Subject: Dispensing robot for our dealers' customers

Hello,

We are a small maker of bench machines and sell through dealers. Their customers still lay glue, silicone and solder paste by hand, and the dots vary. We want to offer them a benchtop dispensing gantry robot, about 150 a year.

The travel should be 300 x 300 mm and 120 mm in height, at 300 mm/s, and a dot should repeat within 0.1 mm. Fixtures are up to 180 x 160 mm, with parts up to 100 mm high. The needle must reach all of the fixture, which is loaded from the front, clear of the head. The work weighs up to 10 kg. The head must carry 2 kg of extra tooling.

It uses standard 10 cc Luer-lock barrels and needles, shop air at 6 bar through 4 mm tube, and 230 V mains, rated 150 W. The fluid must not drip between shots, and what does spill must not reach the drives or the electrics.

Bench bays are 610 mm wide and 700 mm deep, with a shelf 950 mm above the bench. Nothing may reach outside that, wherever the axes stand. Two people lift it into place, so 40 kg is the limit.

A cycle may start only with both of the operator's hands away from the work. The emergency stop has to suit ISO 13850. If it is pressed, or the power fails, the head must not sink onto the work.

Dealers pay us about 4,900 euros, so a finished machine should cost us no more than 2,600. Our trade is machining and fitting. We can spend 8,000 euros on tooling for the whole product, and one fitter builds each machine with hand tools and a dial gauge. Dealers must be able to grease and adjust it on the customer's bench.

Regards,
Product manager

---

**Getting the work under the needle and out again**

I start with the fixture. A table of 205 x 185 x 10 mm takes the 180 x 160 one with a margin. Something has to move fore and aft, either the bridge or the work. A moving bridge would carry its plates, its uprights and the whole X slide. The plates and uprights alone come to about 6 kg, and the carriage, head and tooling add 6.7 kg, all high above the rails. It would want a screw on each side to stay square. A moving table carries about 1.8 kg of its own and the 10 kg load, low down and on one screw. So the bridge stands still, the table runs on Y, and the head runs on X and Z.

The 300 mm of Y travel then does two jobs. The needle sweeps from 117 mm before the table's middle to 183 mm behind it, and the table needs only 92.5 mm each way. The rest brings the table forward until its rear edge is about 50 mm clear of the head. At the bottom of Z the needle stands 0.5 mm over the bare table, and at the top 120.5 mm, so a 100 mm part passes under it on a fixture floor of up to 20 mm. Across, the needle runs 150 mm to either side of the machine's middle, and the table lies from 69 mm left of it to 137 mm right.

**Thrust and speed**

I take 5 m/s² as the working acceleration, which reaches 300 mm/s in 9 mm. Before friction and the inertia of rotor and screw, Y needs 11.8 x 5 = 59 N and X 6.7 x 5 = 34 N. Z lifts an estimated 1.45 kg head and 2 kg of tooling: 3.45 x (9.81 + 5) = 51 N.

A NEMA 17 stepper with 0.42 N m of holding torque is cheap, and an encoder on its rear lets the driver correct lost steps. I count on a third of that torque. On a belt axis with a 20-tooth, 2 mm pulley it gives 0.14 / 0.00637 = 22 N, which doesn't even hold the 34 N head. Through a ball screw of 6 mm lead it gives 0.14 x 2π / 0.006 x 0.9 = 132 N. At 3000 rpm that lead makes exactly 300 mm/s; a 4 mm lead would need 4500 rpm. So all three axes get a 10 x 6 rolled screw. A servo would add speed that nobody asks for, and cost.

Each screw is held at its driven end by a preloaded pair of angular-contact bearings, 8 x 19 x 6 mm, and floats in a 686 bearing at the other. The motor's stall puts about 400 N on the pair.

**One slide, used three times**

The cost aim decides this: X, Y and Z share one slide in two lengths, built from a bought size 15 rail, screw and bearings. X and Y are the same slide. Its base is an extruded channel in 6063, closed by two extruded angles. These and the motor covers need three small dies, which is where I spend the tooling money. The blocks and sliders are milled from 6061. Each slider has two end covers with a curved slit for the sealing band. At 900 a year I have them printed in nylon powder, as a mould would take too much of the 8,000 euros.

The covers leave a 14 mm mouth for the slider's neck. A stainless band, 21 mm wide and 0.15 mm thick, lies over it on magnet strips and passes over the slider in an elastic wave. It peels back for greasing. A drip tray hangs under the Y slide, and no board, driver or supply lies under the slot in the deck. The tray starts at y = 33 mm, ahead of the slide's end at 36 and the slot at 44. A large spill would run out of an open tray, so a wall is welded in at each end. Up to the home switch, 15 mm over its floor, it holds 104 x 463 x 15 mm, or 0.7 litres.

X can't have its motor in line. The end block reaches 236 mm left of the middle. Mount, motor, encoder, wiring room, cap and gland add 106 mm, which makes 342. On the right the cable chain swings out to 276 mm, so the machine would be 618 mm wide in a 610 mm bay. I fold the motor back over the slide with a 1:1 toothed belt, and the belt housing ends at 258 mm. On Y, an in-line motor with its plug would end at y = 577 mm, and the rear rail begins at 570. A deeper base would cure that, but the folded slide already exists. Z has height to spare, so its motor stands in line through a coupling and saves a belt.

**Frame, deck and bridge**

The base is 450 x 600 mm, bolted up from 30 mm slotted profile, which one fitter can do with hex keys. The 8 mm deck is 6061. In steel it would weigh 11.1 kg instead of 3.8 and take the machine from 34 to 41 kg. Two extra size 12 rails on the deck, 150 mm apart, carry the table on four carriages.

The bridge plate is 20 mm thick and 90 mm deep, on two profile posts and two solid pillars, all faced to one length. With 66 N at mid-span over the 326 mm between the pillars it sags 66 x 326³ / (48 x 69,000 x 60,000) = 0.01 mm in bending; its twist under the overhanging head is to be tested. A third size 12 rail on its front edge steadies the carriage.

Deck and bridge plate are milled on both faces, with rail seats against shoulders, so the fitter pushes a rail home instead of measuring it. X and Y sliders each share their load with rails beside them. A shim chosen at assembly levels them, and that is the price of the extra rails. The back plate and the X slide are each located by two dowels, 380 and 300 mm apart. One of each pair enters a slot, so that the error of pitch does no harm.

**Fluid, air and stopping**

The barrel drops into a clamp and is held by a thumb screw. Its bayonet head carries the 0.6 x 201 = 121 N that 6 bar makes on the 16 mm bore. On the needle's 4.45 mm taper it makes 0.6 x 15.6 = 9 N, which a plain taper would leave to friction. So a threaded collar on the nozzle locks the needle by its lugs. It screws on from below, as the holder's bore is 6 mm, and has to pass the taper on its way. An M5 thread is only 5 - 1.08 x 0.8 = 4.13 mm wide inside and would jam there. So the shank is 6 mm thick, and its M6 x 0.75 thread leaves 6 - 1.08 x 0.75 = 5.19 mm. A 5/2 valve sends air to the barrel during a shot. At rest it feeds a venturi, which draws a light vacuum on the fluid against drips.

Two start buttons stand 502 mm apart, one on each side of the base, with the stop button behind the right one. One arm's hand and elbow could press both if they stood bare, so each has a collar, 24 mm wide inside and 9 mm higher than the button. A ball of 30 mm, which I take for an elbow's tip, sinks 15.8 - √(15.8² - 12.8²) = 6.5 mm into it, as the rim is rounded by 0.8 mm. The collar ends 20 mm over the box, and the stop's head, when pressed, at 23, so a palm still reaches it. The stop's box is painted yellow, as ISO 13850 wants behind the red head. The stop's two contacts drop two relays in series, which cut motors, valve and brake. The Z brake is sprung on, with 0.3 N m; the loaded head turns the screw with about 0.03.

**Cables**

Mains stays in the rear left corner. The harness rises behind the left pillar. The X chain takes the Z motor, encoder, brake and sensor cables, the valve's wires and the air tube: 24 mm side by side in 40 mm. Only the valve's wires and the air go on through the Z chain.

**Assembly and service**

The frame comes first, then the electrics tray from below. The deck goes in with its rails, pillars and Y slide already fitted. The cleat under its front edge stands to the left of the drip tray, which would otherwise land on it. Table, posts, bridge, X, Z, head, chains and panels follow. A hatch in the deck opens the way to the Y belt.

**Check against the brief**

- Travel of 300 x 300 x 120 mm, fixture, part height and front loading: met.
- Width: met, 550 of 610 mm with the carriage at its right end. Depth: met, 610 of 700 mm, which leaves 90 for plugs. Height: met, 848 of 950 mm over the cable loop.
- Mass: about 34 kg by estimate, to be weighed.
- 10 kg on the table, 2 kg on the head: to be tested. The 132 N of thrust must cover the 59 or 51 N, friction, and the inertia of rotor and screw. The tooling goes on four M5 threads in the head plate, 30 x 24 mm apart. A plate cut close round the valves would have no room for them, so it reaches 52 mm further right below the suck-back valve, clear of the barrel and valves. That costs 42 g. The deck is only 8 mm thick and cut by a 442 mm slot; its sag under 10 kg is to be tested.
- 300 mm/s: to be tested. The motor's back EMF there is above the 24 V supply, and I estimate 127 N remains.
- Repeatability of 0.1 mm: to be tested.
- 230 V, 150 W: not met at the peak. The drivers take at most 5.4 A x 24 V = 130 W, and brake, valve, fan and 5 V parts add 12. At the 88% usual for such a supply, that draws 142 / 0.88 = 161 W at the inlet. The drivers' shared limit must come down to about 5 A, and thrust and speed be worked out again with it; the draw at the inlet is then to be tested.
- Barrels: met, 19 mm in a 19.2 mm clamp. 6 bar air: regulator, valve and ejector are rated to 7 bar; the makers of barrel, bayonet head, filter, hand valve and fittings have still to confirm theirs. Needles: they fit, and lock on the nozzle; that they stay on at 6 bar, and the feed tube on its barbs, is to be tested. Drip between shots: to be tested with each fluid.
- Spills: the tray lies under the whole slot and holds 0.7 litres. The 0.3 mm gap round the deck, the hatch cover and the harness's bush have no seal in the model yet, and the mains inlet's tabs lie under the rear gap. All three need one before release. To be tested.
- Two-hand start: the buttons are too far apart for one hand; that their collars keep an elbow out, and that the controller starts only on both together, is to be tested. ISO 13850: the stop button is red on a yellow box; the rest is to be tested.
- Head held on a stop: not met yet. The brake holds the head, but from rest I estimate a drop under 1 mm before it closes; moving down at 300 mm/s, the head runs on for several. Either can put the needle on the work, so the drivers must first stop the head at the working 5 m/s², in 0.3 / 5 = 0.06 s and no lower than the move's own end, and hold it while the controller lets the brake close. The relays must cut drivers and brake after a fixed delay, even if the controller hangs, and a capacitor ahead of the relays must feed controller and drivers for that long if the mains fails. The delay, which depends on the brake's closing time, and the capacitor's size have to be worked out, and the stop then tested.
- Greasing and adjustment on the bench: the band and the hatch give access. Reaching the guide rail past the screw, through the 14 mm mouth, is to be tested.
- One fitter with hand tools and a dial gauge: to be tested on the first machine.
- 2,600 euros and 8,000 of tooling: not costed; both sums have to be worked out from suppliers' prices before release. The shared slide, the steppers, the stock profile and the absence of moulds serve them.

**To do next**

1. Work out the stop's timing and capacitor, the drivers' lower limit with its thrust and speed, and both costs; get the missing 6 bar ratings.
2. Draw the stop's delay and capacitor and the deck's seals; the model that follows has none of them yet.
3. Release nothing before that: all of these hold it up.

design.py (build123d, millimetres) builds the pieces and their assembly, and ends with product, the parts list, where each made piece names the folder of its shop programs. Part 1 of 5:

FILE: design.py
"""Benchtop dispensing gantry robot: table on Y, carriage on X, dispensing head on Z."""
import math
from collections import defaultdict
from contextlib import contextmanager
from functools import cache

from build123d import *


# x = 0 is the base's middle, y = 0 its front face, z = 0 the bench.
RIGHT, LEFT, BACK, FRONT, UP, DOWN = (1, 0, 0), (-1, 0, 0), (0, 1, 0), (0, -1, 0), (0, 0, 1), (0, 0, -1)
SIDES = (-1, 1)
PITCH = {2.5: 0.45, 3: 0.5, 4: 0.7, 5: 0.8, 6: 1, 8: 1.25, 20: 1.5}  # ISO metric; M20 fine, for cable glands
CLEAR = {2.5: 2.9, 3: 3.4, 4: 4.5, 5: 5.5, 6: 6.6, 8: 9}  # ISO 273 medium
SINK = {2.5: 5, 3: 6, 4: 7.5, 5: 9.5, 6: 11, 8: 14}  # counterbores for ISO 4762
LEAD_IN = 0.4
DOWEL_L, DOWEL_IN, PRESSED, SLIPPED = 10, 5, -0.02, 0.02  # ISO 2338 m6 pins
DOWEL_DEEP, DOWEL_SLOT_L, DOWEL_SLOT_W = DOWEL_IN + 1.2, 6, 4.04  # the depth of their blind seats, and the milled slot for a pin of 4
SEAT, SEAT_ROOM = 0.5, 1  # a rail's milled seat: the height of its shoulder, and the room on the rail's other side

# Frame
BASE_W, BASE_D, DECK_Z, FOOT_H = 450, 600, 175, 15
PROFILE, PROFILE_R, CORE, CORNER_VOID, CORNER_VOID_AT = 30, 2, 6.8, 4.2, 11.6
SLOT_MOUTH, SLOT_LIP, SLOT_W, SLOT_WALL, SLOT_DEEP = 8, 2, 16.5, 4.6, 9  # 30 series, slot 8
HALF = PROFILE / 2
INNER_X, INNER_W, INNER_D = BASE_W / 2 - PROFILE, BASE_W - 2 * PROFILE, BASE_D - 2 * PROFILE
GAP_LOW, GAP_HIGH = FOOT_H + PROFILE, DECK_Z - 2 * PROFILE  # the opening between lower and upper rails
UPRIGHT_L, CAP_T, FOOT_D, FOOT_STUD, FOOT_PLATE = 158, 3, 25, 14, 1.5
CORNER_L, CORNER_W, CORNER_HOLES, BRACKET_T, PANEL_AT = 30, 20, (18,), 4, 14  # corner bracket
GUSSET_L, GUSSET_W, GUSSET_HOLES = 55, 28, (16, 42)
TAB_L, TAB_H, NUT_BOSS, NUT_DEEP = 3, 1.2, 0.6, 7.4  # the brackets' tabs and the slot nuts
SLOT_COVER_L, SLOT_COVER_W = 382, 10
SHEET = 2
PANEL_H, PANEL_GAP, PANEL_Z = GAP_HIGH - GAP_LOW - 2, 1, (GAP_LOW + GAP_HIGH) / 2
PANEL_BACK = HALF - CORNER_W / 2  # a panel's back lies this far inside the frame's outside
TRAY_INSET, TRAY_NOTCH = 3, 34
TRAY_SCREWS = [(s * (INNER_X + HALF), y) for s in SIDES for y in (100, 300, 500)] + [(0, HALF), (0, BASE_D - HALF)]
DECK_T, DECK_PLAY = 8, 0.3
DECK_SCREWS = [(s * 179, y) for s in SIDES for y in (45, 220, 395)]
BEARER_W, BEARER_H, BEARER_L, BEARER_Y, BEARER_BOLTS = 25, 14, 480, 275, (-200, 0, 200)
CLEAT_X, CLEAT_W, CLEAT_L, CLEAT_BOLTS = -62, 12, 44, (-14, 14)  # under the deck's front screw, clear of the drip tray's way down
CLEAT_SCREW = (CLEAT_X, PROFILE + CLEAT_W / 2)
HATCH, HATCH_LAP, HATCH_END, WINDOW_R = (2, 142, 520, 560), 6, 12, 5.5  # the way to the Y belt and its motor's screws
HATCH_SCREWS = [(x, (HATCH[2] + HATCH[3]) / 2) for x in (HATCH[0] - HATCH_END / 2, HATCH[1] + HATCH_END / 2)]
HARNESS_AT, HARNESS_HOLE, HARNESS_BORE, HARNESS_D = (-178, 537), 25, 21, 20.2  # behind the left pillar
HARNESS_TIES, TIE_W, TIE_FOOT, TIE_SCREW = (230, 400), 4.8, 2.5, 8

# Control panel, in the frame's x and z
WINDOW = (-152, 124, 57, 101)
PLATE_EDGES = (-164, 137, 47, 111)
PLATE_SCREWS = [(x, z) for x in (-158, 131) for z in (52, 106)]
FASCIA, FASCIA_T = (-125, 95, 60, 99), 1.5
KEY_X, KEY_PITCH, KEY_Z, KEY_W, KEY_H = -47, 15.75, 69, 8, 11
KEYS = ["Red key", "Blue key", "Yellow key", "Brown key"] + ["White key"] * 5
KEY_AT = [(KEY_X + k * KEY_PITCH, KEY_Z) for k in range(len(KEYS))]
MODE_AT, MODE_SIZE, LAMP_AT, LAMP_SIZE = (-110, 71), (6, 12), (-78, 77), (20, 5)
PORT_AT, PORT_SIZE, ROCKER_AT, ROCKER_SIZE = (-141, 79), (12, 11), (110, 77), (14, 14)
STANDOFF_H, STANDOFF_D, BOARD_T, BOARD_HOLE = 8, 4.2, 1.6, 3.2
KEY_BOARD = (-122, 96, 58, 98)
KEY_BOARD_POSTS = [(-116, 91), (-31, 88), (16, 88), (63, 88), (-62, 64), (90, 64)]

# Electrics on the tray and the rear panel; the mains keep to the rear left corner, and nothing lies under the deck's slot
SUPPLY_AT, DRIVERS_AT = (-100, 400), [(125, y) for y in (270, 350, 430)]
DRIVER_L, DRIVER_W, DRIVER_H, DRIVER_HOLES, DRIVER_SOCKETS = 86, 55, 22, (-47, 47), (-26, 0, 26)
DRIVER_EAR, DRIVER_EAR_T = 8, 2
MOTION_AT, MOTION_L, MOTION_W = (-105, 185), 150, 100
MOTION_POSTS = [(sx * (MOTION_L / 2 - 5), sy * (MOTION_W / 2 - 5)) for sx in (-1, 0, 1) for sy in SIDES]
MOTION_PLUGS = {"X home": (-58, 36), "Z home": (-46, 36), "valve": (-35, 36), "brake": (-25.5, 36), "pendant": (-12.5, 36), "fan": (0, 36), "Y home": (12, 36), "supply": (39.5, 36),
                "X driver": (67.5, -24), "Y driver": (67.5, -4), "Z driver": (67.5, 16),
                "USB": (-50, -36), "left box": (-36, -36), "keys": (-20, -36), "run switch": (-5, -36), "right box": (14, -36)}
KEY_BOARD_PLUG, PLUG_H = (-58, 90), 7
EARTH_AT, REAR_EARTH_AT, DECK_EARTH_AT = (-55, 520), (-50, -11.5), (-22, 550)
LUG_T, LUG_L, LUG_D, WASHER_T, NUT_H = 0.8, 16, 3.6, 0.5, 3.2
INLET_X, FAN_X, PENDANT_X, AIR_X, AIR_D = -100, 110, 40, -138, 12
VENT_L, VENT_W, VENT_PITCH, SIDE_VENTS_Y = 44, 4, 8, 220

# Button boxes
BOX_W, BOX_L, BOX_H, BOX_WALL, BOX_BOSS = 46, 86, 40, 2.5, 4.5
BOX_X, BOX_Y, BOX_Z = 251, 85, 152
BOX_SCREWS = [(sx * (BOX_W / 2 - BOX_BOSS), sy * (BOX_L / 2 - BOX_BOSS)) for sx in SIDES for sy in SIDES]
START_Y, STOP_Y, BUTTON_HOLE = -18, 18, 16.2
GUARD_D, GUARD_BORE, GUARD_H = 28, 24, 20  # the collar round a start button; it ends below the stop's head, even when that is pressed
BOX_END_Z, BOX_PORT = 18, 18  # the screws of its end plate
BOX_END_SCREWS = [(s * (BOX_W / 2 - BOX_BOSS), BOX_END_Z) for s in SIDES]
BOX_BOLTS, BOX_BOLT_Z, BOX_CABLE_X, BOX_LEG = (-28, 28), GAP_HIGH + HALF, -4, 36

# Bridge
POST_Y, BRIDGE_Z = 430, 428
POST_L = BRIDGE_Z - DECK_Z
PILLAR_W, PILLAR_D, PILLAR_X, PILLAR_Y, PILLAR_HOLES = 30, 60, 178, 490, (-22, 18)
PILLAR_DOWELS = {DECK_Z: -6, BRIDGE_Z: 2}  # at its foot and its head
BRIDGE_L, BRIDGE_D, BRIDGE_T = 456, 90, 20
BACK_T, BACK_H, BACK_SCREWS, BACK_DOWELS = 10, 68, (-130, -45, 45, 130), (-190, 190)

# Slides: x along the travel, toward the motor; y across; z up from the base's underside
LONG_TRAVEL, SHORT_TRAVEL, OVERTRAVEL, LEAD = 300, 120, 2.5, 6
SLIDE_W, SLIDE_H, SLIDE_WALL, SLIDE_EDGE, SLIDE_MOUTH = 58, 48, 2, 2, 14
CORE_W, CORE_H = SLIDE_W - 2 * SLIDE_WALL, SLIDE_H - SLIDE_WALL
SCREW_Z, FLOOR, RIB_W, RIB_H = 33, 5, 8, 14
RIB_Y, RIB_Z = (CORE_W - RIB_W) / 2, RIB_H / 2
END_ROOM = 61  # from the slider's middle at the end of its stroke to the end block
FIXING = {LONG_TRAVEL: (-150, 150), SHORT_TRAVEL: (-12, 48)}  # where each slide is bolted down
HOME_AHEAD, HOME_Y, HOME_TOP, HOME_L, HOME_HOLE = 20, 12, 8.2, 24, 12  # the carriage's steel block comes 0.8 over the switch, 1.7 before the stroke's end
TONGUE, END_SCREW_X, COVER_SCREW_Y, COVER_PLAY = 10, 5, 17, 0.3
STRIP_W, STRIP_T, STRIP_SCREW_Y = 21, 0.15, 3.4  # the sealing band overlaps each cover by 3.5
MAGNET_W, MAGNET_T, MAGNET_Y, PAD_W, PAD_R = 2, 1, 9, 11.8, 1.6  # under the band: a magnet strip in each cover, and a pad on each end block
WAVE_H, WAVE_R, WAVE_ANGLE, WAVE_FLAT = 5.1, 36, 20, 28  # the band's wave over the slider bends it to 420 MPa, under a third of its strength
WAVE_SLOPE = (WAVE_H - 2 * WAVE_R * (1 - math.cos(math.radians(WAVE_ANGLE)))) / math.sin(math.radians(WAVE_ANGLE))
WAVE_FOOT = WAVE_FLAT + 2 * WAVE_R * math.sin(math.radians(WAVE_ANGLE)) + WAVE_SLOPE * math.cos(math.radians(WAVE_ANGLE))
FAR_L, FIXED_L = 18, 25
BEARING_X, RING_D, RING_BORE, RING_OUT, RING_EDGE, RING_SHIM = 8, 24, 15, 2, 0.3, 0.2
FIXED_BEARING, FAR_BEARING = (8, 11.6, 15.4, 19, 6), (6, 8.2, 10.8, 13, 5)  # angular-contact 719/8 and deep-groove 686: bore, ring faces, outside, width
RING_X = BEARING_X + 2 * FIXED_BEARING[4]
FAR_BORE_L, LOCK_L, JOURNAL_END = 16, 4, 25
BUMPER_D, BUMPER_BORE, BUMPER_SEAT = 20, 13.5, 2
DRIVE_BOLTS = [(s * 22, SCREW_Z + t * 9) for s in SIDES for t in SIDES]
SCREW_D, SHAFT_D, DRIVE_END = 10, 5, {LONG_TRAVEL: 44, SHORT_TRAVEL: 33.5}
NUT_D, NUT_L, NUT_FLANGE, NUT_FLATS, NUT_T, NUT_PCD, NUT_PLAY = 19, 30, 36, 22, 6, 28, 0.5
NUT_HOLES = [(s * NUT_PCD / 2 * math.cos(math.radians(30)), t * NUT_PCD / 2 * math.sin(math.radians(30))) for s in SIDES for t in SIDES]
SLIDER_L, SLIDER_W, SLIDER_TOP, WING_T, SLIDER_END_L = 76, 54, 57, 8, 17
BODY_W, BODY_TOP, NECK_W, GROOVE_W, GROOVE_Z, BODY_SCREW_Z = 36, 44, SLIDE_MOUTH - 1, STRIP_W + 1, 53, 42.5
WEB_L, NOTCH_Z, NOTCH_R, RAMP_L, WIPER_L = 44, 48.5, 6, 4.5, 3  # the band's way through the slider and its ends
NUT_X, WING_Z, SLIDER_END_Y = SLIDER_L / 2 - NUT_T, SLIDER_TOP - WING_T, 22.5
LOAD_HOLES = [(x, s * 17) for x in (-24, 0, 24) for s in SIDES]
SLIDER_DOWELS, FIXING_DOWEL, END_DOWELS = [(s * 12, s * 22) for s in SIDES], -13, [(s * 13, (FLOOR + SEAT) / 2) for s in SIDES]
BUMPER_L = END_ROOM - SLIDER_L / 2 - OVERTRAVEL + BUMPER_SEAT

# Miniature profile rails: rail width, height, hole pitch; carriage top, underside, width, length, block length, holes along and across, thread depth
GUIDE_12 = dict(w=12, h=8, pitch=25, top=13, gap=3, wide=27, long=34.7, block=21.7, along=15, across=20, deep=3.5)
GUIDE_12_LONG = dict(GUIDE_12, long=45.4, block=32.4, along=20)
GUIDE_15 = dict(w=15, h=10, pitch=40, top=16, gap=4, wide=32, long=58.8, block=43.4, along=25, across=25, deep=4)
GUIDES = {"12": GUIDE_12, "12 long": GUIDE_12_LONG, "15": GUIDE_15}
RAIL_SINK, DECK_RAIL_L, BRIDGE_RAIL_L = 4.5, 470, 370
RAIL_SEAT_12 = (-GUIDE_12["w"] / 2, GUIDE_12["w"] / 2 + SEAT_ROOM)  # from the shoulder across

# Motors (NEMA 17) and belt drives
MOTOR_W, MOTOR_L, MOTOR_EDGE, MOTOR_PILOT, MOTOR_PILOT_H, ROTOR_D = 42.3, 40, 4.5, 22, 2, 26
MOTOR_HOLES = [(s * 15.5, t * 15.5) for s in SIDES for t in SIDES]
ENCODER_D, ENCODER_L, BRAKE_D, BRAKE_L = 30, 7, 40, 14
LONG_SHAFT, SHORT_SHAFT, COUPLING_D, COUPLING_L, COUPLING_X, MOUNT_L = 20, 8.5, 16, 16, 2.5, 21
COUPLING_SCREWS = (3, COUPLING_L - 3)
LEAD_PLUG_W, COIL_PLUG_W, RECEPTACLE_H, PLUG_NOSE, PLUG_BODY = 7, 5, 5, 4, 3  # keyed plugs at motors, encoders, brake and valve
MOTOR_SOCKET, ENCODER_SOCKET, BRAKE_SOCKET = (-19.5, -16), (3.1, 0), (0, -17.6)
BELT_CENTRES, FOLD_Z = 74, SLIDE_H / 2
FOLD_Y = -math.sqrt(BELT_CENTRES ** 2 - (SCREW_Z - FOLD_Z) ** 2)
BELT_PLATE_T, BELT_COVER_T, BELT_COVER_WALL, PULLEY_X = 5, 17, 2, 3.5
SLACKEN, TENSION = 5, 0.75  # the motor slides in to 69 between centres, where the belt passes a pulley's flange, and out
BELT_END = FOLD_Y - SLIDE_W / 2 - 1.5
BELT_COVER_SCREWS = [(FOLD_Y / 2, z) for z in (6, SLIDE_H - 6)]
HOOD_EDGE, HOOD_PORT_Y, HOOD_BOSS, HOOD_SCREW = 5, 25.2, 6.4, (17, 11)
X_HOOD_L, Z_HOOD_L, HOOD_CAP_T, GLAND_M, GLAND_BORE = 98, 91, 5, 20, 13

# Y axis and table; the slider stands TABLE_AT from the middle of its stroke, and the table's middle TABLE_SHIFT behind the slider's.
# The needle sweeps the table from 117 before its middle to 183 behind it; the last of that brings the table out to be loaded.
Y_X, Y_MIDDLE, TABLE_AT, TABLE_SHIFT = 34, 265, -50, 25
Y_Z = DECK_Z - SLIDER_TOP
DECK_SLOT_W, DECK_SLOT_L, RAIL_SPREAD, CARRIAGE_SPREAD = 59, 442, 75, 40
DECK_RAIL_FRONT, DECK_RAIL_Z, DECK_SEAT_R = 37.5, DECK_Z - SEAT, 4
DECK_RAIL_Y, DECK_SEAT_END = DECK_RAIL_FRONT + DECK_RAIL_L / 2, DECK_RAIL_FRONT + DECK_RAIL_L + DECK_SEAT_R + 0.5
RAIL_STOP_L, RAIL_STOP_H = 7, 7
RAIL_STOPS = [(Y_X + s * RAIL_SPREAD, DECK_RAIL_FRONT - RAIL_STOP_L / 2) for s in SIDES]
HANGER_W, HANGER_T, HANGER_FLOOR, HANGER_SCREW, HANGER_DOWEL = 104, 15, 12, 38, 47
DRIP_T, DRIP_H, DRIP_END, DRIP_FRONT, DRIP_BACK = 1, 32, 28, 33, 498  # the drip tray under the slide; its end walls stay below the slide
TABLE_W, TABLE_D, TABLE_T, TABLE_R = 205, 185, 10, 6
TABLE_Y, TABLE_Z = Y_MIDDLE + TABLE_AT + TABLE_SHIFT, DECK_RAIL_Z + GUIDE_12["top"]
TABLE_CARRIAGES = [(s * RAIL_SPREAD, t * CARRIAGE_SPREAD) for s in SIDES for t in SIDES]
TABLE_SCREWS = [(s * 17, y) for s in SIDES for y in (-9, 39)]
TABLE_PINS, PIN_D, PIN_L, PIN_IN = [(0, -50), (0, 46)], 4, 20, 8
FIXTURE_M5, FIXTURE_M3 = [(s * 52, 10) for s in SIDES], [(s * 31, y) for s in SIDES for y in (-9, 39)]
RISER_W, RISER_L, SHIM_L, RISER_SHIM, RISER_SINK = 54, 100, 60, 0.5, 4.5
RISER_T = TABLE_Z - DECK_Z - RISER_SHIM

# X axis, carriage and Z axis; the carriage stands CARRIAGE_AT, the head HEAD_AT from the middle of its stroke
X_Z, CARRIAGE_AT, Z_MIDDLE, HEAD_AT = 482, 50, 552, 28
BRIDGE_RAIL_Z = BRIDGE_Z + BRIDGE_T / 2
CARRIAGE_Y = POST_Y - GUIDE_12["top"]  # the carriage plate's back
X_Y = CARRIAGE_Y + RISER_SHIM + SLIDER_TOP
CARRIAGE_W, CARRIAGE_T, CARRIAGE_LOW, CARRIAGE_HIGH = 84, 10, 422, 655
Z_Y = CARRIAGE_Y - CARRIAGE_T
SHELF_SCREWS = [(s * 32, 642) for s in SIDES]

# Cable chains
LINK, LINK_W, LINK_H, LINK_SIDE, LINK_BAR, LINK_BEND, LINK_LUG, LINK_PIN, LINK_SCREW = 32, 52, 34, 6, 3, 36, 9, 6, 10
CHAIN_R = LINK / 2 / math.sin(math.radians(LINK_BEND / 2))
BEND_LINKS = 180 // LINK_BEND
X_RUNS, Z_RUNS = (5, 3), (7, 3)  # straight links before and after the bend
X_BEND, X_CHAIN_Y, Z_BEND, Z_CHAIN_X = 158, 511, 743, -26
CHAIN_TRAY_Z = BRIDGE_Z + BRIDGE_T + BACK_H
CHAIN_TRAY_X, CHAIN_TRAY_D, CHAIN_TRAY_SCREWS = (-6, 225), 69, (10, 110, 210)
LIP_H, SHEET_R = 14, 3  # stiffening lips and rounded corners of the bent pieces
X_CHAIN_START = (X_BEND - X_RUNS[0] * LINK, X_CHAIN_Y, CHAIN_TRAY_Z + SHEET + LINK_H / 2)
SHELF_Z = X_CHAIN_START[2] + 2 * CHAIN_R - LINK_H / 2  # the shelf's upper face
X_CHAIN_END = X_BEND - (X_RUNS[1] - 0.5) * LINK  # the middle of the last link

# Head, with x from the Z axis and z in the frame
HEAD_T = 8
HEAD_Y, HEAD_Z = Z_Y - SLIDER_TOP - HEAD_T, Z_MIDDLE + HEAD_AT  # the head plate's front, and the slider's middle
HEAD_OUTLINE = [(-35, 432), (80, 432), (80, 525), (50, 525), (50, 614), (-35, 614)]
HEAD_EDGE = HEAD_OUTLINE[-2][0]
TOOLING = [(x, z) for x in (40, 70) for z in (440, 464)]  # free M5 threads for extra tooling, below the suck-back valve
Z_CHAIN_START = (Z_CHAIN_X, HEAD_Y + LINK_H / 2, Z_BEND - Z_RUNS[0] * LINK)
Z_CHAIN_END = Z_BEND - (Z_RUNS[1] - 0.5) * LINK
FLANGE_Y = Z_CHAIN_START[1] + 2 * CHAIN_R - LINK_H / 2  # the face of the shelf's flange that carries the Z chain
SIDE_T = 3
SIDE_OUTLINE = [(-55, 436), (-23, 436), (-23, 522), (-52, 522), (-52, 550), (-100, 550), (-100, 486), (-55, 486)]
SIDE_SCREWS = [(-28.5, 488), (-28.5, 512)]
TOOL_W, TOOL_T, TOOL_LOW, TOOL_HIGH, TOOL_NOSE = 44, 6, 308, 472, 10
TOOL_WINDOW, TOOL_SCREWS = (22, 362, 416), [(s * 16, z) for s in SIDES for z in (440, 464)]
TOOL_DOWELS = [(s * 16, 452) for s in SIDES]
NEEDLE_Y, NEEDLE_TIP, CANNULA_L, HUB_L = 323, 286, 13, 17  # at the bottom of Z the tip stands 0.5 over the table
NOZZLE_D, NOZZLE_LOW, NOZZLE_TOP, NOZZLE_COLLAR, NOZZLE_COLLAR_H = 6, 318, 356, 9, 3
TAPER_D, TAPER_L, TAPER = 4, 7.5, 0.06  # male Luer to ISO 80369-7
LOCK_FLATS, LOCK_BORE, LOCK_DEEP, LOCK_PITCH = 10, 8, 5.4, 0.75  # the locking collar round it, whose fine thread on the shank clears the taper
HOLDER_W, HOLDER_FRONT, HOLDER_Z, HOLDER_H = 16, 314, 322, 24
HOLDER_SCREWS = [(-4.5, 326), (4.5, 340)]
HOLDER_DOWELS = [(-x, z) for x, z in HOLDER_SCREWS]
CLAMP_W, CLAMP_FRONT, CLAMP_Z, CLAMP_H, CLAMP_SCREWS, CLAMP_SET_Z = 34, 304, 497, 44, [(s * 11, 508) for s in SIDES], 532
CLAMP_COLLAR, CLAMP_COLLAR_H = 24, 3  # it lifts the barrel's ears, so that the adapter's hooks pass under them
PISTON_AT, PISTON_L = -35, 10
BARREL_D, BARREL_BORE, BARREL_L, BARREL_LIP, LUER_COLLAR, LUER_L = 19, 16, 100, 2.5, 7, 11  # 10 cc barrel, Luer taper to ISO 80369-7
EAR_W, EAR_R, HOOK_W, HOOK_R, HOOK_T, ADAPTER_H = 18, 15.5, 14, 18, 2.5, 23.5  # the adapter's bayonet
SEAL_BORE, SEAL_CORD, SEAL_GROOVE, SEAL_W, SEAL_Z = 12.5, 2, 12.8, 2.7, -3  # O-ring, squeezed 20%
CONNECTOR_L, BARB_D, BARB_L, FLUID_BORE = 9, 2.4, 6, 1.6
VALVE_X, VALVE_Z, VALVE_W, VALVE_D, VALVE_H, VALVE_SCREWS, VALVE_PORTS = 5, 521, 22, 20, 53, (-18, 14), (-11, 0, 11)
REGULATOR_AT, REGULATOR_W, REGULATOR_H, REGULATOR_INLET, REGULATOR_SCREWS = (-42, 459), 22, 38, -9, [(-7, 10), (2, 10)]
SUCK_AT, SUCK_W, SUCK_H, SUCK_SCREWS, SUCK_INLET, SUCK_VACUUM = (66, 500), 30, 50, [(-8, 0), (8, -16)], 5, -19
ELBOW_LEG, INLET_REACH, OUTLET_REACH, VACUUM_REACH = 17, 23, 18, 10
SHOT_HOLE = (VALVE_X + VALVE_W / 2 + INLET_REACH, VALVE_Z + VALVE_PORTS[0])  # where the barrel's air passes the head plate
FILTER_Z, FILTER_D, FILTER_L = 593, 20, 20


# ---------------------------------------------------------------- features

def spot(at, way, x=None):
    """A place whose z points along way."""
    return Plane(at, x_dir=x, z_dir=way).location


def block(x0, x1, y0, y1, z0, z1, mode=Mode.ADD):
    with Locations(((x0 + x1) / 2, (y0 + y1) / 2, (z0 + z1) / 2)):
        Box(abs(x1 - x0), abs(y1 - y0), abs(z1 - z0), mode=mode)


def rod(d, at, way, length, mode=Mode.ADD):
    with Locations(spot(at, way)):
        Cylinder(d / 2, length, align=(Align.CENTER, Align.CENTER, Align.MIN), mode=mode)


def drill(points, face, d, depth=None):
    """Holes from points on a face that looks along face."""
    with Locations(*[spot(p, face) for p in points]):
        if depth:
            Cylinder(d / 2, depth, align=(Align.CENTER, Align.CENTER, Align.MAX), mode=Mode.SUBTRACT)
        else:
            Hole(d / 2)


def tap(points, face, m, depth):
    """Blind threads, drilled three pitches deeper."""
    drill(points, face, m, depth)
    drill(points, face, round(m - PITCH[m], 2), depth + 3 * PITCH[m])


def counterbore(points, face, m, depth):
    drill(points, face, CLEAR[m])
    drill(points, face, SINK[m], depth)


def countersink(points, face, m):
    with Locations(*[spot(p, face) for p in points]):
        CounterSinkHole(CLEAR[m] / 2, 1.12 * m, counter_sink_angle=90)  # ISO 10642


def bore(at, face, d, depth):
    """A seat with a lead-in."""
    drill([at], face, d, depth)
    with Locations(spot(at, face)):
        Cone(d / 2, d / 2 + LEAD_IN, LEAD_IN, align=(Align.CENTER, Align.CENTER, Align.MAX), mode=Mode.SUBTRACT)


def dowel_holes(points, face, d, through=None):
    """Reamed holes for dowel pins: blind, or through a wall of that thickness."""
    for p in points:
        bore(p, face, d, through or DOWEL_DEEP)


def dowel_slot(at, face):
    """A blind slot along x with a lead-in: its flanks hold the second pin of a pair, and its length takes up the error of their pitch."""
    mouth = Plane(at, x_dir=RIGHT, z_dir=face)
    with BuildSketch(mouth) as slot:
        SlotOverall(DOWEL_SLOT_L, DOWEL_SLOT_W)
    extrude(slot.sketch, amount=-DOWEL_DEEP, mode=Mode.SUBTRACT)
    chamfer(edges(Select.LAST).group_by(Axis(at, face))[-1], LEAD_IN)


def window(x0, x1, y0, y1, radius=0, mode=Mode.ADD):
    """A rectangle in a sketch, by its edges."""
    with Locations(((x0 + x1) / 2, (y0 + y1) / 2)):
        if radius:
            RectangleRounded(x1 - x0, y1 - y0, radius, mode=mode)
        else:
            Rectangle(x1 - x0, y1 - y0, mode=mode)


def rounds(points, d, mode=Mode.SUBTRACT):
    with Locations(*points):
        Circle(d / 2, mode=mode)


def chamfered(x0, x1, y0, y1, top, bottom=None):
    """The corners of a rectangle with cut corners."""
    bottom = top if bottom is None else bottom
    low = [(x0, y0 + bottom), (x0 + bottom, y0), (x1 - bottom, y0), (x1, y0 + bottom)] if bottom else [(x0, y0), (x1, y0)]
    return low + [(x1, y1 - top), (x1 - top, y1), (x0 + top, y1), (x0, y1 - top)]


def row(length, pitch, end=6):
    """Places of holes at one pitch, centred on a length."""
    count = int((length - 2 * end) // pitch) + 1
    return [(k - (count - 1) / 2) * pitch for k in range(count)]


def span(travel):
    """A slide's length between its end blocks."""
    return travel + 2 * END_ROOM


def carriage_holes(size):
    return [(s * GUIDES[size]["along"] / 2, t * GUIDES[size]["across"] / 2) for s in SIDES for t in SIDES]


# ---------------------------------------------------------------- frame

def t_slots(places):
    """Cuts T-slots in a sketch; each place is a slot's mouth, with y pointing out of the face."""
    floor = SLOT_W / 2 - (SLOT_DEEP - SLOT_WALL)
    side = [(SLOT_MOUTH / 2, 1), (SLOT_MOUTH / 2, -SLOT_LIP), (SLOT_W / 2, -SLOT_LIP), (SLOT_W / 2, -SLOT_WALL), (floor, -SLOT_DEEP)]
    with Locations(*[Location((x, y), turn) for x, y, turn in places]):
        Polygon(*[(-x, y) for x, y in side], *side[::-1], align=None, mode=Mode.SUBTRACT)


def profile(cells, length):
    """Slotted profile, 30 wide and one or two cells high, along z."""
    middles, high = [(k - (cells - 1) / 2) * PROFILE for k in range(cells)], cells * HALF
    with BuildPart() as bar:
        with BuildSketch():
            RectangleRounded(PROFILE, 2 * high, PROFILE_R)
            t_slots([(0, high, 0), (0, -high, 180)] + [(s * HALF, y, -s * 90) for s in SIDES for y in middles])
            rounds([(0, y) for y in middles], CORE)
            rounds([(s * CORNER_VOID_AT, t * (high - HALF + CORNER_VOID_AT)) for s in SIDES for t in SIDES], CORNER_VOID)
            if cells == 2:
                Polygon(*chamfered(-12.8, 12.8, -4.6, 4.6, 0.5), align=None, mode=Mode.SUBTRACT)
                Polygon(*chamfered(-8.2, 8.2, -9, 9, 4.4), align=None, mode=Mode.SUBTRACT)
        extrude(amount=length)
    return bar.part


def make_upper_cross_rail():
    return profile(2, INNER_W)


def make_upper_side_rail():
    return profile(2, INNER_D)


def make_lower_cross_rail():
    return profile(1, INNER_W)


def make_lower_side_rail():
    return profile(1, INNER_D)


def make_post():
    with BuildPart() as post:
        add(profile(1, POST_L))
        drill([(0, 0, POST_L)], UP, 8, 20)  # M8 in the core
    return post.part


def make_upright():
    with BuildPart() as upright:
        with BuildSketch():
            Circle(PROFILE)
            window(0, PROFILE, 0, PROFILE, mode=Mode.INTERSECT)
            t_slots([(HALF, 0, 180), (0, HALF, 90)])
            rounds([(HALF, HALF)], CORE)
            rounds([(HALF - CORNER_VOID_AT, HALF - CORNER_VOID_AT)], CORNER_VOID)
        extrude(amount=UPRIGHT_L)
        drill([(HALF, HALF, 0)], DOWN, 8, 20)  # M8 for the foot
    return upright.part


def panel_blank(length):
    """The outline of an infill panel for an opening of that length, about its middle, with the holes for its brackets."""
    with BuildSketch() as blank:
        RectangleRounded(length - 2 * PANEL_GAP, PANEL_H, 1)
        rounds(panel_screws(length), CLEAR[4])
    return blank.sketch


def panel_screws(length):
    return [(s * (length / 2 - PANEL_AT), t * (GAP_HIGH - PANEL_Z - PANEL_AT)) for s in SIDES for t in SIDES]


def grip_hole():
    """The hole for a strain relief bush, with two flats."""
    with BuildSketch() as hole:
        Circle(GRIP_HOLE / 2)
        Rectangle(GRIP_HOLE, GRIP_FLATS, mode=Mode.INTERSECT)
    return hole.sketch


def make_front_panel():
    with BuildPart() as panel:
        with BuildSketch():
            add(panel_blank(INNER_W))
            with Locations((0, -PANEL_Z)):
                window(*WINDOW, 1, Mode.SUBTRACT)
        extrude(amount=SHEET)
        countersink([(x, z - PANEL_Z, SHEET) for x, z in PLATE_SCREWS], UP, 3)
    return panel.part


def make_side_panel():
    with BuildPart() as panel:
        with BuildSketch():
            add(panel_blank(INNER_D))
            with Locations((BOX_Y - BASE_D / 2, 0)):
                add(grip_hole(), mode=Mode.SUBTRACT)
            with Locations((SIDE_VENTS_Y - BASE_D / 2, 0)), GridLocations(VENT_PITCH, 1, 10, 1):
                SlotOverall(VENT_L, VENT_W, rotation=90, mode=Mode.SUBTRACT)  # air inlet
        extrude(amount=SHEET)
    return panel.part


def fan_screws():
    return [(FAN_X + s * FAN_P / 2, t * FAN_P / 2) for s in SIDES for t in SIDES]


def make_rear_panel():
    with BuildPart() as panel:
        with BuildSketch():
            add(panel_blank(INNER_W))
            with Locations((INLET_X, 0)):
                RectangleRounded(INLET_CUT_W, INLET_CUT_H, INLET_CUT_R, mode=Mode.SUBTRACT)  # IEC 60320 C14 inlet
            rounds([(INLET_X + x, 0) for x in INLET_SCREWS], CLEAR[3])
            rounds([REAR_EARTH_AT], CLEAR[4])
            rounds([(PENDANT_X, 0)], BUTTON_HOLE)
            rounds([(AIR_X, 0)], AIR_D + 0.2)
            rounds(fan_screws(), CLEAR[4])
            with Locations((FAN_X, 0)), GridLocations(VENT_PITCH - 1, 1, 6, 1):
                SlotOverall(VENT_L + 4, VENT_W, rotation=90, mode=Mode.SUBTRACT)
        extrude(amount=SHEET)
    return panel.part


def control_openings(play):
    """Cuts the openings of the keys, the mode switch and the lamp in a sketch."""
    for points, (w, h) in ((KEY_AT, (KEY_W, KEY_H)), ([MODE_AT], MODE_SIZE), ([LAMP_AT], LAMP_SIZE)):
        with Locations(*points):
            Rectangle(w + 2 * play, h + 2 * play, mode=Mode.SUBTRACT)


def make_control_plate():
    with BuildPart() as plate:
        with BuildSketch(), Locations((0, -PANEL_Z)):
            window(*PLATE_EDGES, 1)
            rounds(PLATE_SCREWS + KEY_BOARD_POSTS, STANDOFF_D)  # M3 clinch nuts and standoffs
            control_openings(0.6)
            for at, (w, h) in ((PORT_AT, PORT_SIZE), (ROCKER_AT, ROCKER_SIZE)):
                with Locations(at):
                    Rectangle(w + 0.2, h + 0.2, mode=Mode.SUBTRACT)
        extrude(amount=SHEET)
    return plate.part


def make_fascia():
    with BuildPart() as fascia:
        with BuildSketch(), Locations((0, -PANEL_Z)):
            window(*FASCIA, 1)
            control_openings(0.4)
        extrude(amount=FASCIA_T)
    return fascia.part


def supply_screws():
    return [(SUPPLY_AT[0] - y, SUPPLY_AT[1] + x) for x, y in SUPPLY_HOLES]


def driver_screws():
    return [(x + k, y) for x, y in DRIVERS_AT for k in DRIVER_HOLES]


def motion_posts():
    return [(MOTION_AT[0] + x, MOTION_AT[1] + y) for x, y in MOTION_POSTS]


def make_floor_tray():
    with BuildPart() as tray:
        with BuildSketch():
            window(TRAY_INSET - BASE_W / 2, BASE_W / 2 - TRAY_INSET, TRAY_INSET, BASE_D - TRAY_INSET)
            with Locations((0, BASE_D / 2)), GridLocations(BASE_W, BASE_D, 2, 2):
                RectangleRounded(2 * TRAY_NOTCH, 2 * TRAY_NOTCH, 4, mode=Mode.SUBTRACT)
            rounds(TRAY_SCREWS, CLEAR[5])
            rounds(supply_screws(), CLEAR[3])
            rounds(driver_screws() + motion_posts(), STANDOFF_D)  # M3 clinch nuts and standoffs
            rounds([EARTH_AT], CLEAR[4])
        extrude(amount=SHEET)
    return tray.part


def make_deck_bearer():
    """x = 0 lies on the side rail, z = 0 under the deck."""
    with BuildPart() as bearer:
        block(0, BEARER_W, -BEARER_L / 2, BEARER_L / 2, -BEARER_H, 0)
        counterbore([(BEARER_W, y, DECK_T - HALF) for y in BEARER_BOLTS], RIGHT, 5, 8)
        drill([(INNER_X + x, y - BEARER_Y, 0) for x, y in DECK_SCREWS if x < 0], UP, 5)
    return bearer.part


def make_deck_cleat():
    """y = 0 lies on the front rail, z = 0 under the deck."""
    with BuildPart() as cleat:
        block(-CLEAT_L / 2, CLEAT_L / 2, 0, CLEAT_W, -BEARER_H, 0)
        drill([(x, CLEAT_W, DECK_T - HALF) for x in CLEAT_BOLTS], BACK, CLEAR[5])
        drill([(0, CLEAT_W / 2, 0)], UP, 5)
    return cleat.part


def hanger_dowels():
    return [(Y_X + HANGER_DOWEL, Y_MIDDLE + y, DECK_Z - DECK_T) for y in FIXING[LONG_TRAVEL]]


def hanger_screws():
    return [(Y_X + s * HANGER_SCREW, Y_MIDDLE + y) for s in SIDES for y in FIXING[LONG_TRAVEL]]


def pillar_screws():
    return [(s * PILLAR_X, PILLAR_Y + y) for s in SIDES for y in PILLAR_HOLES]


def pillar_dowels(z):
    return [(s * PILLAR_X, PILLAR_Y + PILLAR_DOWELS[z], z) for s in SIDES]


def make_deck():
    """Both faces are milled flat, and each rail lies in a seat against a shoulder."""
    with BuildPart() as deck:
        with BuildSketch():
            window(DECK_PLAY - INNER_X, INNER_X - DECK_PLAY, PROFILE + DECK_PLAY, BASE_D - PROFILE - DECK_PLAY)
            with Locations((Y_X, Y_MIDDLE)):
                RectangleRounded(DECK_SLOT_W, DECK_SLOT_L, WINDOW_R, mode=Mode.SUBTRACT)
            window(*HATCH, WINDOW_R, Mode.SUBTRACT)
        extrude(amount=-DECK_T)
        with BuildSketch(), Locations(*[(Y_X + s * RAIL_SPREAD, 0) for s in SIDES]):
            window(*RAIL_SEAT_12, 0, DECK_SEAT_END, DECK_SEAT_R)
        extrude(amount=-SEAT, mode=Mode.SUBTRACT)
        drill([(*p, 0) for p in DECK_SCREWS + [CLEAT_SCREW]], UP, CLEAR[5])
        countersink([(*p, 0) for p in hanger_screws()], UP, 5)
        drill([(*p, 0) for p in HATCH_SCREWS + [DECK_EARTH_AT]], UP, 4)
        drill([(Y_X + s * RAIL_SPREAD, DECK_RAIL_Y + y, 0) for s in SIDES for y in row(DECK_RAIL_L, GUIDE_12["pitch"])] + [(*p, 0) for p in RAIL_STOPS], UP, 3)
        countersink([(*p, -DECK_T) for p in pillar_screws()], DOWN, 6)
        dowel_holes([(x, y, 0) for x, y, _ in pillar_dowels(DECK_Z)], UP, 4 + SLIPPED, DECK_T)
        dowel_holes([(x, y, -DECK_T) for x, y, _ in hanger_dowels()], DOWN, 4 + SLIPPED)
        drill([(*HARNESS_AT, 0)], UP, HARNESS_HOLE)
    return deck.part


def make_hatch_cover():
    left, right, front, back = HATCH
    with BuildPart() as cover:
        with BuildSketch():
            window(left - HATCH_END, right + HATCH_END, front - HATCH_LAP, back + HATCH_LAP, SHEET_R)
            rounds(HATCH_SCREWS, CLEAR[4])
        extrude(amount=SHEET)
    return cover.part


def make_rail_stop():
    with BuildPart() as stop:
        block(-GUIDE_12["w"] / 2, GUIDE_12["w"] / 2, -RAIL_STOP_L / 2, RAIL_STOP_L / 2, 0, RAIL_STOP_H)
        drill([(0, 0, 0)], DOWN, CLEAR[3])
    return stop.part


def make_hanger():
    """z = 0 carries the Y slide."""
    top = DECK_Z - DECK_T - Y_Z
    with BuildPart() as hanger:
        with BuildSketch(Plane.XZ):
            window(-HANGER_W / 2, HANGER_W / 2, -HANGER_FLOOR, top)
            window(-SLIDE_W / 2 - 3, SLIDE_W / 2 + 3, 0, 2 * top, 3, Mode.SUBTRACT)
        extrude(amount=HANGER_T / 2, both=True)
        tap([(s * HANGER_SCREW, 0, top) for s in SIDES], UP, 5, 10)
        drill([(s * RIB_Y, 0, 0) for s in SIDES], UP, CLEAR[4])
        dowel_holes([(-FIXING_DOWEL, 0, 0)], UP, 4 + SLIPPED)
        dowel_holes([(HANGER_DOWEL, 0, top)], UP, 4 + PRESSED)
        for s in SIDES:
            tap([(s * HANGER_W / 2, 0, -HANGER_FLOOR / 2)], (s, 0, 0), 4, 9)
    return hanger.part


def make_drip_tray():
    """It hangs on the hangers' sides, and catches what runs through the deck's slot. z = 0 is its underside."""
    side, front, back = HANGER_W / 2, DRIP_FRONT - Y_MIDDLE, DRIP_BACK - Y_MIDDLE
    with BuildPart() as tray:
        block(DRIP_T - side, side - DRIP_T, front, back, 0, DRIP_T)
        for s in SIDES:
            add(bend((s * (side - DRIP_T), (front + back) / 2, 2 * DRIP_T), (DOWN, (s, 0, 0)), back - front, DRIP_T))
            block(s * side, s * (side + DRIP_T), front, back, 2 * DRIP_T, DRIP_H)
        fillet(tray.edges().filter_by(Axis.X).group_by(Axis.Z)[-1], SHEET_R)
        weld = 0.3 * DRIP_T
        for y in (front, back - DRIP_T):  # the end walls, welded to the floor and the sides
            block(-side - weld, side + weld, y, y + DRIP_T, DRIP_T - weld, DRIP_END)
        drill([(0, y, DRIP_H - HANGER_FLOOR / 2) for y in FIXING[LONG_TRAVEL]], RIGHT, CLEAR[4])
    return tray.part


def make_riser():
    """The origin is the slider's middle; it reaches back from there to the table's screws."""
    with BuildPart() as riser:
        block(-SHIM_L / 2, RISER_L - SHIM_L / 2, -RISER_W / 2, RISER_W / 2, 0, RISER_T)
        counterbore([(x, y, RISER_T) for x, y in LOAD_HOLES if x], UP, 4, RISER_SINK)
        drill([(y + TABLE_SHIFT, x, RISER_T) for x, y in TABLE_SCREWS], UP, 4)
        dowel_holes([(*p, 0) for p in SLIDER_DOWELS], DOWN, 4 + SLIPPED)
    return riser.part


def make_riser_shim():
    """Its thickness is chosen at assembly, so that what the X or Y slider carries lies flat on the carriages of the rails beside it."""
    with BuildPart() as shim:
        with BuildSketch():
            RectangleRounded(SHIM_L, RISER_W, 1)
            rounds([(x, y) for x, y in LOAD_HOLES if x] + SLIDER_DOWELS, CLEAR[4])
        extrude(amount=RISER_SHIM)
    return shim.part


def table_carriage_screws():
    return [(x + v, y + u) for x, y in TABLE_CARRIAGES for u, v in carriage_holes("12")]


def make_table():
    with BuildPart() as table:
        with BuildSketch():
            RectangleRounded(TABLE_W, TABLE_D, TABLE_R)
        extrude(amount=TABLE_T)
        counterbore([(*p, TABLE_T) for p in TABLE_SCREWS], UP, 4, 4.5)
        counterbore([(*p, TABLE_T) for p in table_carriage_screws()], UP, 3, 5)
        drill([(*p, TABLE_T) for p in FIXTURE_M5], UP, 5)
        drill([(*p, TABLE_T) for p in FIXTURE_M3], UP, 3)
        for p in TABLE_PINS:
            bore((*p, TABLE_T), UP, PIN_D - 0.02, TABLE_T)  # ISO 8734 m6, pressed in
    return table.part


def button_box(buttons):
    with BuildPart() as box:
        with BuildSketch():
            RectangleRounded(BOX_W, BOX_L, 2)
        extrude(amount=BOX_H)
        with BuildSketch() as room:
            Rectangle(BOX_W - 2 * BOX_WALL, BOX_L - 4 * BOX_BOSS)
            Rectangle(BOX_W - 4 * BOX_BOSS, BOX_L - 2 * BOX_WALL)
            fillet(room.vertices().filter_by(lambda v: abs(v.X) > BOX_W / 2 - 2 * BOX_WALL or abs(v.Y) > BOX_L / 2 - 2 * BOX_WALL), 5.5)
        extrude(amount=BOX_H - SHEET, mode=Mode.SUBTRACT)
        tap([(*p, 0) for p in BOX_SCREWS], DOWN, 3, 8)
        drill([(0, y, BOX_H) for y in buttons], UP, BUTTON_HOLE, SHEET)  # 16 mm panel buttons
        tap([(x, -BOX_L / 2, z) for x, z in BOX_END_SCREWS], FRONT, 3, 5)
        drill([(0, -BOX_L / 2, BOX_END_Z)], FRONT, BOX_PORT, BOX_WALL)
    return box.part


def make_start_box():
    return button_box([START_Y])


def make_stop_box():
    return button_box([START_Y, STOP_Y])


def make_start_collar():
    """The start button's head clamps it on the box; it keeps an elbow off the button."""
    with BuildPart() as collar:
        rod(GUARD_D, (0, 0, 0), UP, GUARD_H)
        drill([(0, 0, GUARD_H)], UP, GUARD_BORE, GUARD_H - SHEET)
        fillet(collar.edges().group_by(Axis.Z)[-1], 0.8)
        drill([(0, 0, 0)], DOWN, BUTTON_HOLE)
    return collar.part


def make_box_end():
    with BuildPart() as plate:
        with BuildSketch():
            window(-BOX_W / 2, BOX_W / 2, 0, BOX_H, 1)
            rounds(BOX_END_SCREWS, CLEAR[3])
        extrude(amount=SHEET)
    return plate.part


def bend(at, outward, width, thickness=SHEET):
    """A right-angle bend in sheet, inside radius one thickness: at is the middle of its axis, outward the two ways its faces look."""
    with BuildPart() as corner:
        with BuildSketch(Plane(at, x_dir=outward[0], z_dir=Vector(outward[0]).cross(Vector(outward[1])))):
            Circle(2 * thickness)
            Circle(thickness, mode=Mode.SUBTRACT)
            window(0, 2 * thickness, 0, 2 * thickness, mode=Mode.INTERSECT)
        extrude(amount=width / 2, both=True)
    return corner.part


def make_box_bracket():
    """z = 0 carries the box, whose middle is the origin."""
    wall = BASE_W / 2 - BOX_X
    with BuildPart() as bracket:
        with BuildSketch() as top:
            window(wall + 2 * SHEET, BOX_W / 2, -BOX_L / 2, BOX_L / 2)
            fillet(top.vertices().group_by(Axis.X)[-1], 2)
            with Locations((BOX_CABLE_X, 0)):
                add(grip_hole(), mode=Mode.SUBTRACT)
        extrude(amount=-SHEET)
        add(bend((wall + 2 * SHEET, 0, -2 * SHEET), (LEFT, UP), BOX_L))
        block(wall, wall + SHEET, -BOX_L / 2, BOX_L / 2, -BOX_LEG, -2 * SHEET)
        fillet(bracket.edges().filter_by(Axis.X).group_by(Axis.Z)[0], SHEET_R)
        drill([(*p, 0) for p in BOX_SCREWS], UP, CLEAR[3], SHEET)
        drill([(wall, y, BOX_BOLT_Z - BOX_Z) for y in BOX_BOLTS], LEFT, CLEAR[5], SHEET)
    return bracket.part


# ---------------------------------------------------------------- bridge

def make_pillar():
    with BuildPart() as pillar:
        block(-PILLAR_W / 2, PILLAR_W / 2, -PILLAR_D / 2, PILLAR_D / 2, 0, POST_L)
        tap([(0, y, POST_L) for y in PILLAR_HOLES], UP, 6, 15)
        tap([(0, y, 0) for y in PILLAR_HOLES], DOWN, 6, 15)
        tap([(0, PILLAR_D / 2, z - TIE_SCREW - DECK_Z) for z in HARNESS_TIES], BACK, 4, 8)  # for the harness's ties
        for z, face in ((DECK_Z, DOWN), (BRIDGE_Z, UP)):
            dowel_holes([(0, PILLAR_DOWELS[z], z - DECK_Z)], face, 4 + PRESSED)
    return pillar.part


def back_plate_seats():
    """The hole and the slot in the bridge plate that locate the back plate."""
    return [(x, X_Y + BACK_T / 2 - POST_Y, BRIDGE_T) for x in BACK_DOWELS]


def make_bridge_plate():
    """z = 0 is its underside, y = 0 the rail's seat."""
    hole, slot = back_plate_seats()
    with BuildPart() as plate:
        block(-BRIDGE_L / 2, BRIDGE_L / 2, -SEAT, BRIDGE_D, 0, BRIDGE_T)
        block(-BRIDGE_L, BRIDGE_L, -SEAT, 0, *[BRIDGE_T / 2 + z for z in RAIL_SEAT_12], Mode.SUBTRACT)
        dowel_holes([hole], UP, 4 + SLIPPED)
        dowel_slot(slot, UP)
        counterbore([(s * (INNER_X + HALF), HALF, BRIDGE_T) for s in SIDES], UP, 8, 10)
        counterbore([(x, y - POST_Y, BRIDGE_T) for x, y in pillar_screws()], UP, 6, 7)
        counterbore([(x, X_Y + BACK_T / 2 - POST_Y, 0) for x in BACK_SCREWS], DOWN, 5, 6)
        tap([(x, 0, BRIDGE_T / 2) for x in row(BRIDGE_RAIL_L, GUIDE_12["pitch"])], FRONT, 3, 8)
        dowel_holes([(x, y - POST_Y, 0) for x, y, _ in pillar_dowels(BRIDGE_Z)], DOWN, 4 + SLIPPED)
    return plate.part


def x_slide_bolts():
    return [(x, X_Z + s * RIB_Y) for x in FIXING[LONG_TRAVEL] for s in SIDES]


def x_slide_seats():
    """The hole and the slot in the back plate that locate the X slide."""
    return [(-x, 0, X_Z - FIXING_DOWEL - BRIDGE_Z - BRIDGE_T) for x in FIXING[LONG_TRAVEL]]


def make_back_plate():
    """The origin is the middle of its lower front edge."""
    low = BRIDGE_Z + BRIDGE_T
    hole, slot = x_slide_seats()
    with BuildPart() as plate:
        block(-BASE_W / 2, BASE_W / 2, 0, BACK_T, 0, BACK_H)
        drill([(x, 0, z - low) for x, z in x_slide_bolts()], FRONT, CLEAR[4])
        drill([(-LONG_TRAVEL / 2 - HOME_AHEAD, 0, X_Z - HOME_Y - low)], FRONT, HOME_HOLE)
        dowel_holes([hole], FRONT, 4 + SLIPPED)
        dowel_slot(slot, FRONT)
        tap([(x, BACK_T / 2, 0) for x in BACK_SCREWS], DOWN, 5, 13)
        dowel_holes([(x, BACK_T / 2, 0) for x in BACK_DOWELS], DOWN, 4 + PRESSED)
        tap([(x, BACK_T / 2, BACK_H) for x in CHAIN_TRAY_SCREWS], UP, 4, 10)
    return plate.part


def make_chain_tray():
    """y = 0 is its front edge, z = 0 its underside."""
    x0, x1 = CHAIN_TRAY_X
    with BuildPart() as tray:
        block(x0, x1, 0, CHAIN_TRAY_D - 2 * SHEET, 0, SHEET)
        add(bend(((x0 + x1) / 2, CHAIN_TRAY_D - 2 * SHEET, 2 * SHEET), (DOWN, BACK), x1 - x0))
        block(x0, x1, CHAIN_TRAY_D - SHEET, CHAIN_TRAY_D, 2 * SHEET, LIP_H)
        fillet(tray.edges().filter_by(Axis.Z).group_by(Axis.Y)[0] + tray.edges().filter_by(Axis.Y).group_by(Axis.Z)[-1], SHEET_R)
        drill([(x, BACK_T / 2, SHEET) for x in CHAIN_TRAY_SCREWS], UP, CLEAR[4])
        drill([(X_CHAIN_START[0] + LINK / 2, X_CHAIN_Y - X_Y + s * LINK_SCREW, SHEET) for s in SIDES], UP, CLEAR[3])
    return tray.part


def z_slide_bolts():
    return [(s * RIB_Y, Z_MIDDLE + z) for s in SIDES for z in FIXING[SHORT_TRAVEL]]

def z_home():
    return -HOME_Y, Z_MIDDLE + SHORT_TRAVEL / 2 + HOME_AHEAD


def make_carriage_plate():
    """Its back lies on z = 0, with the X slider's middle at the origin."""
    with BuildPart() as plate:
        block(-CARRIAGE_W / 2, CARRIAGE_W / 2, CARRIAGE_LOW - X_Z, CARRIAGE_HIGH - X_Z, 0, CARRIAGE_T)
        counterbore([(x, y, CARRIAGE_T) for x, y in LOAD_HOLES if x], UP, 4, 5)
        counterbore([(x, y + BRIDGE_RAIL_Z - X_Z, CARRIAGE_T) for x, y in carriage_holes("12 long")], UP, 3, 5)
        drill([(x, z - X_Z, 0) for x, z in z_slide_bolts()], DOWN, CLEAR[4])
        drill([(x, z - X_Z, 0) for x, z in SHELF_SCREWS], DOWN, 4)
        drill([(z_home()[0], z_home()[1] - X_Z, 0)], DOWN, HOME_HOLE)
        dowel_holes([(*p, 0) for p in SLIDER_DOWELS], DOWN, 4 + SLIPPED)
        dowel_holes([(-FIXING_DOWEL, Z_MIDDLE + z - X_Z, CARRIAGE_T) for z in FIXING[SHORT_TRAVEL]], UP, 4 + SLIPPED)
    return plate.part


def shelf_edges():
    """The shelf in its own frame: left and right edge, back, the chain flange's right edge, face and top, the front flange's top."""
    return (Z_CHAIN_X - LINK_W / 2 - CARRIAGE_AT, CARRIAGE_W / 2, X_CHAIN_Y + LINK_W / 2 - CARRIAGE_Y, Z_CHAIN_X + LINK_W / 2 - CARRIAGE_AT,
            FLANGE_Y - CARRIAGE_Y, Z_CHAIN_END + LINK / 2 - 4 - SHELF_Z, CARRIAGE_HIGH - 3 - SHELF_Z)


def make_chain_shelf():
    """y = 0 lies on the carriage plate, z = 0 carries the X chain's end."""
    left, right, back, inner, flange, high, front = shelf_edges()
    with BuildPart() as shelf:
        block(-right, right, 2 * SHEET, back, -SHEET, 0)
        fillet(shelf.edges().filter_by(Axis.Z).group_by(Axis.Y)[-1], SHEET_R)
        block(left, -right, 2 * SHEET, flange - 2 * SHEET - 3, -SHEET, 0)
        block(left, inner, 2 * SHEET, flange - 2 * SHEET, -SHEET, 0)
        add(bend(((left + right) / 2, 2 * SHEET, SHEET), (DOWN, FRONT), right - left))
        block(-right, right, 0, SHEET, SHEET, front)
        block(left, -right, 0, SHEET, SHEET, LIP_H)
        add(bend(((left + inner) / 2, flange - 2 * SHEET, SHEET), (DOWN, BACK), inner - left))
        block(left, inner, flange - SHEET, flange, SHEET, high)
        fillet(shelf.edges().filter_by(Axis.Y).filter_by(lambda e: e.center().Z > LIP_H - 1), SHEET_R)
        drill([(x, 0, z - SHELF_Z) for x, z in SHELF_SCREWS], FRONT, CLEAR[4], SHEET)
        drill([(z_home()[0], 0, z_home()[1] - SHELF_Z)], FRONT, HOME_HOLE, SHEET)
        drill([(Z_CHAIN_X - CARRIAGE_AT + s * LINK_SCREW, flange, Z_CHAIN_END - SHELF_Z) for s in SIDES], BACK, CLEAR[3], SHEET)
        drill([(X_CHAIN_END - CARRIAGE_AT, X_CHAIN_Y - CARRIAGE_Y + s * LINK_SCREW, 0) for s in SIDES], UP, CLEAR[3], SHEET)
    return shelf.part


# ---------------------------------------------------------------- slides

def side_screws(travel):
    return [s * span(travel) / 4 for s in SIDES]


def slide_base(travel):
    half = span(travel) / 2
    with BuildPart() as base:
        with BuildSketch(Plane.YZ):
            window(-CORE_W / 2, CORE_W / 2, 0, RIB_H)
            window(RIB_W - CORE_W / 2, CORE_W / 2 - RIB_W, FLOOR + SEAT, 2 * RIB_H, 1, Mode.SUBTRACT)
            window(-GUIDE_15["w"] / 2, GUIDE_15["w"] / 2 + SEAT_ROOM, FLOOR, RIB_H, mode=Mode.SUBTRACT)  # the rail's seat and shoulder
        extrude(amount=half, both=True)
        drill([(x, 0, FLOOR) for x in row(2 * half - 2, GUIDE_15["pitch"])], UP, 3)
        drill([(x, s * RIB_Y, 0) for x in FIXING[travel] for s in SIDES], DOWN, 4)
        drill([(travel / 2 + HOME_AHEAD, HOME_Y, 0)], DOWN, 5)
        dowel_holes([(x, FIXING_DOWEL, 0) for x in FIXING[travel]], DOWN, 4 + PRESSED, FLOOR + SEAT)
        for s in SIDES:
            dowel_holes([(s * half, *p) for p in END_DOWELS], (s, 0, 0), 3 + PRESSED)
            tap([(s * half, t * RIB_Y, RIB_Z) for t in SIDES], (s, 0, 0), 4, 11)
            drill([(x, s * CORE_W / 2, RIB_Z + 2) for x in side_screws(travel)], (0, s, 0), 3, RIB_W)
    return base.part


def make_long_base():
    return slide_base(LONG_TRAVEL)


def make_short_base():
    return slide_base(SHORT_TRAVEL)


def cover_length(travel):
    return span(travel) + 2 * (TONGUE - COVER_PLAY)


def side_cover(travel):
    half = span(travel) / 2
    with BuildPart() as cover:
        with BuildSketch(Plane.YZ):
            Polygon((CORE_W / 2, 0), (SLIDE_W / 2, 0), (SLIDE_W / 2, SLIDE_H - SLIDE_EDGE), (SLIDE_W / 2 - SLIDE_EDGE, SLIDE_H), (SLIDE_MOUTH / 2, SLIDE_H),
                    (SLIDE_MOUTH / 2, CORE_H + 0.6), (SLIDE_MOUTH / 2 + 0.6, CORE_H), (CORE_W / 2 - 1, CORE_H), (CORE_W / 2, CORE_H - 1), align=None)
            window(MAGNET_Y - MAGNET_W / 2, MAGNET_Y + MAGNET_W / 2, SLIDE_H - MAGNET_T, SLIDE_H, mode=Mode.SUBTRACT)
        extrude(amount=cover_length(travel) / 2, both=True)
        drill([(s * (half + END_SCREW_X), COVER_SCREW_Y, SLIDE_H) for s in SIDES], UP, CLEAR[3])
        countersink([(x, SLIDE_W / 2, RIB_Z + 2) for x in side_screws(travel)], BACK, 3)
    return cover.part


def make_long_cover():
    return side_cover(LONG_TRAVEL)


def make_short_cover():
    return side_cover(SHORT_TRAVEL)


def wave(at, end, low, high):
    """The band's side view from -end to end, with its wave at `at`: what lies between low and high over its underside."""
    with BuildSketch(Plane.XZ) as side:
        with BuildLine():
            for over in (low, high):
                Line((at - WAVE_FLAT, WAVE_H + over), (at + WAVE_FLAT, WAVE_H + over))
                for s in SIDES:
                    crest = CenterArc((at + s * WAVE_FLAT, WAVE_H - WAVE_R), WAVE_R + over, 90, -s * WAVE_ANGLE)
                    foot = CenterArc((at + s * WAVE_FOOT, WAVE_R), WAVE_R - over, -90, -s * WAVE_ANGLE)
                    Line(*[max(arc.vertices(), key=lambda v: k * s * v.X) for arc, k in ((crest, 1), (foot, -1))])
                    Line((at + s * WAVE_FOOT, over), (s * end, over))
            for s in SIDES:
                Line((s * end, low), (s * end, high))
        make_face()
    return side.sketch
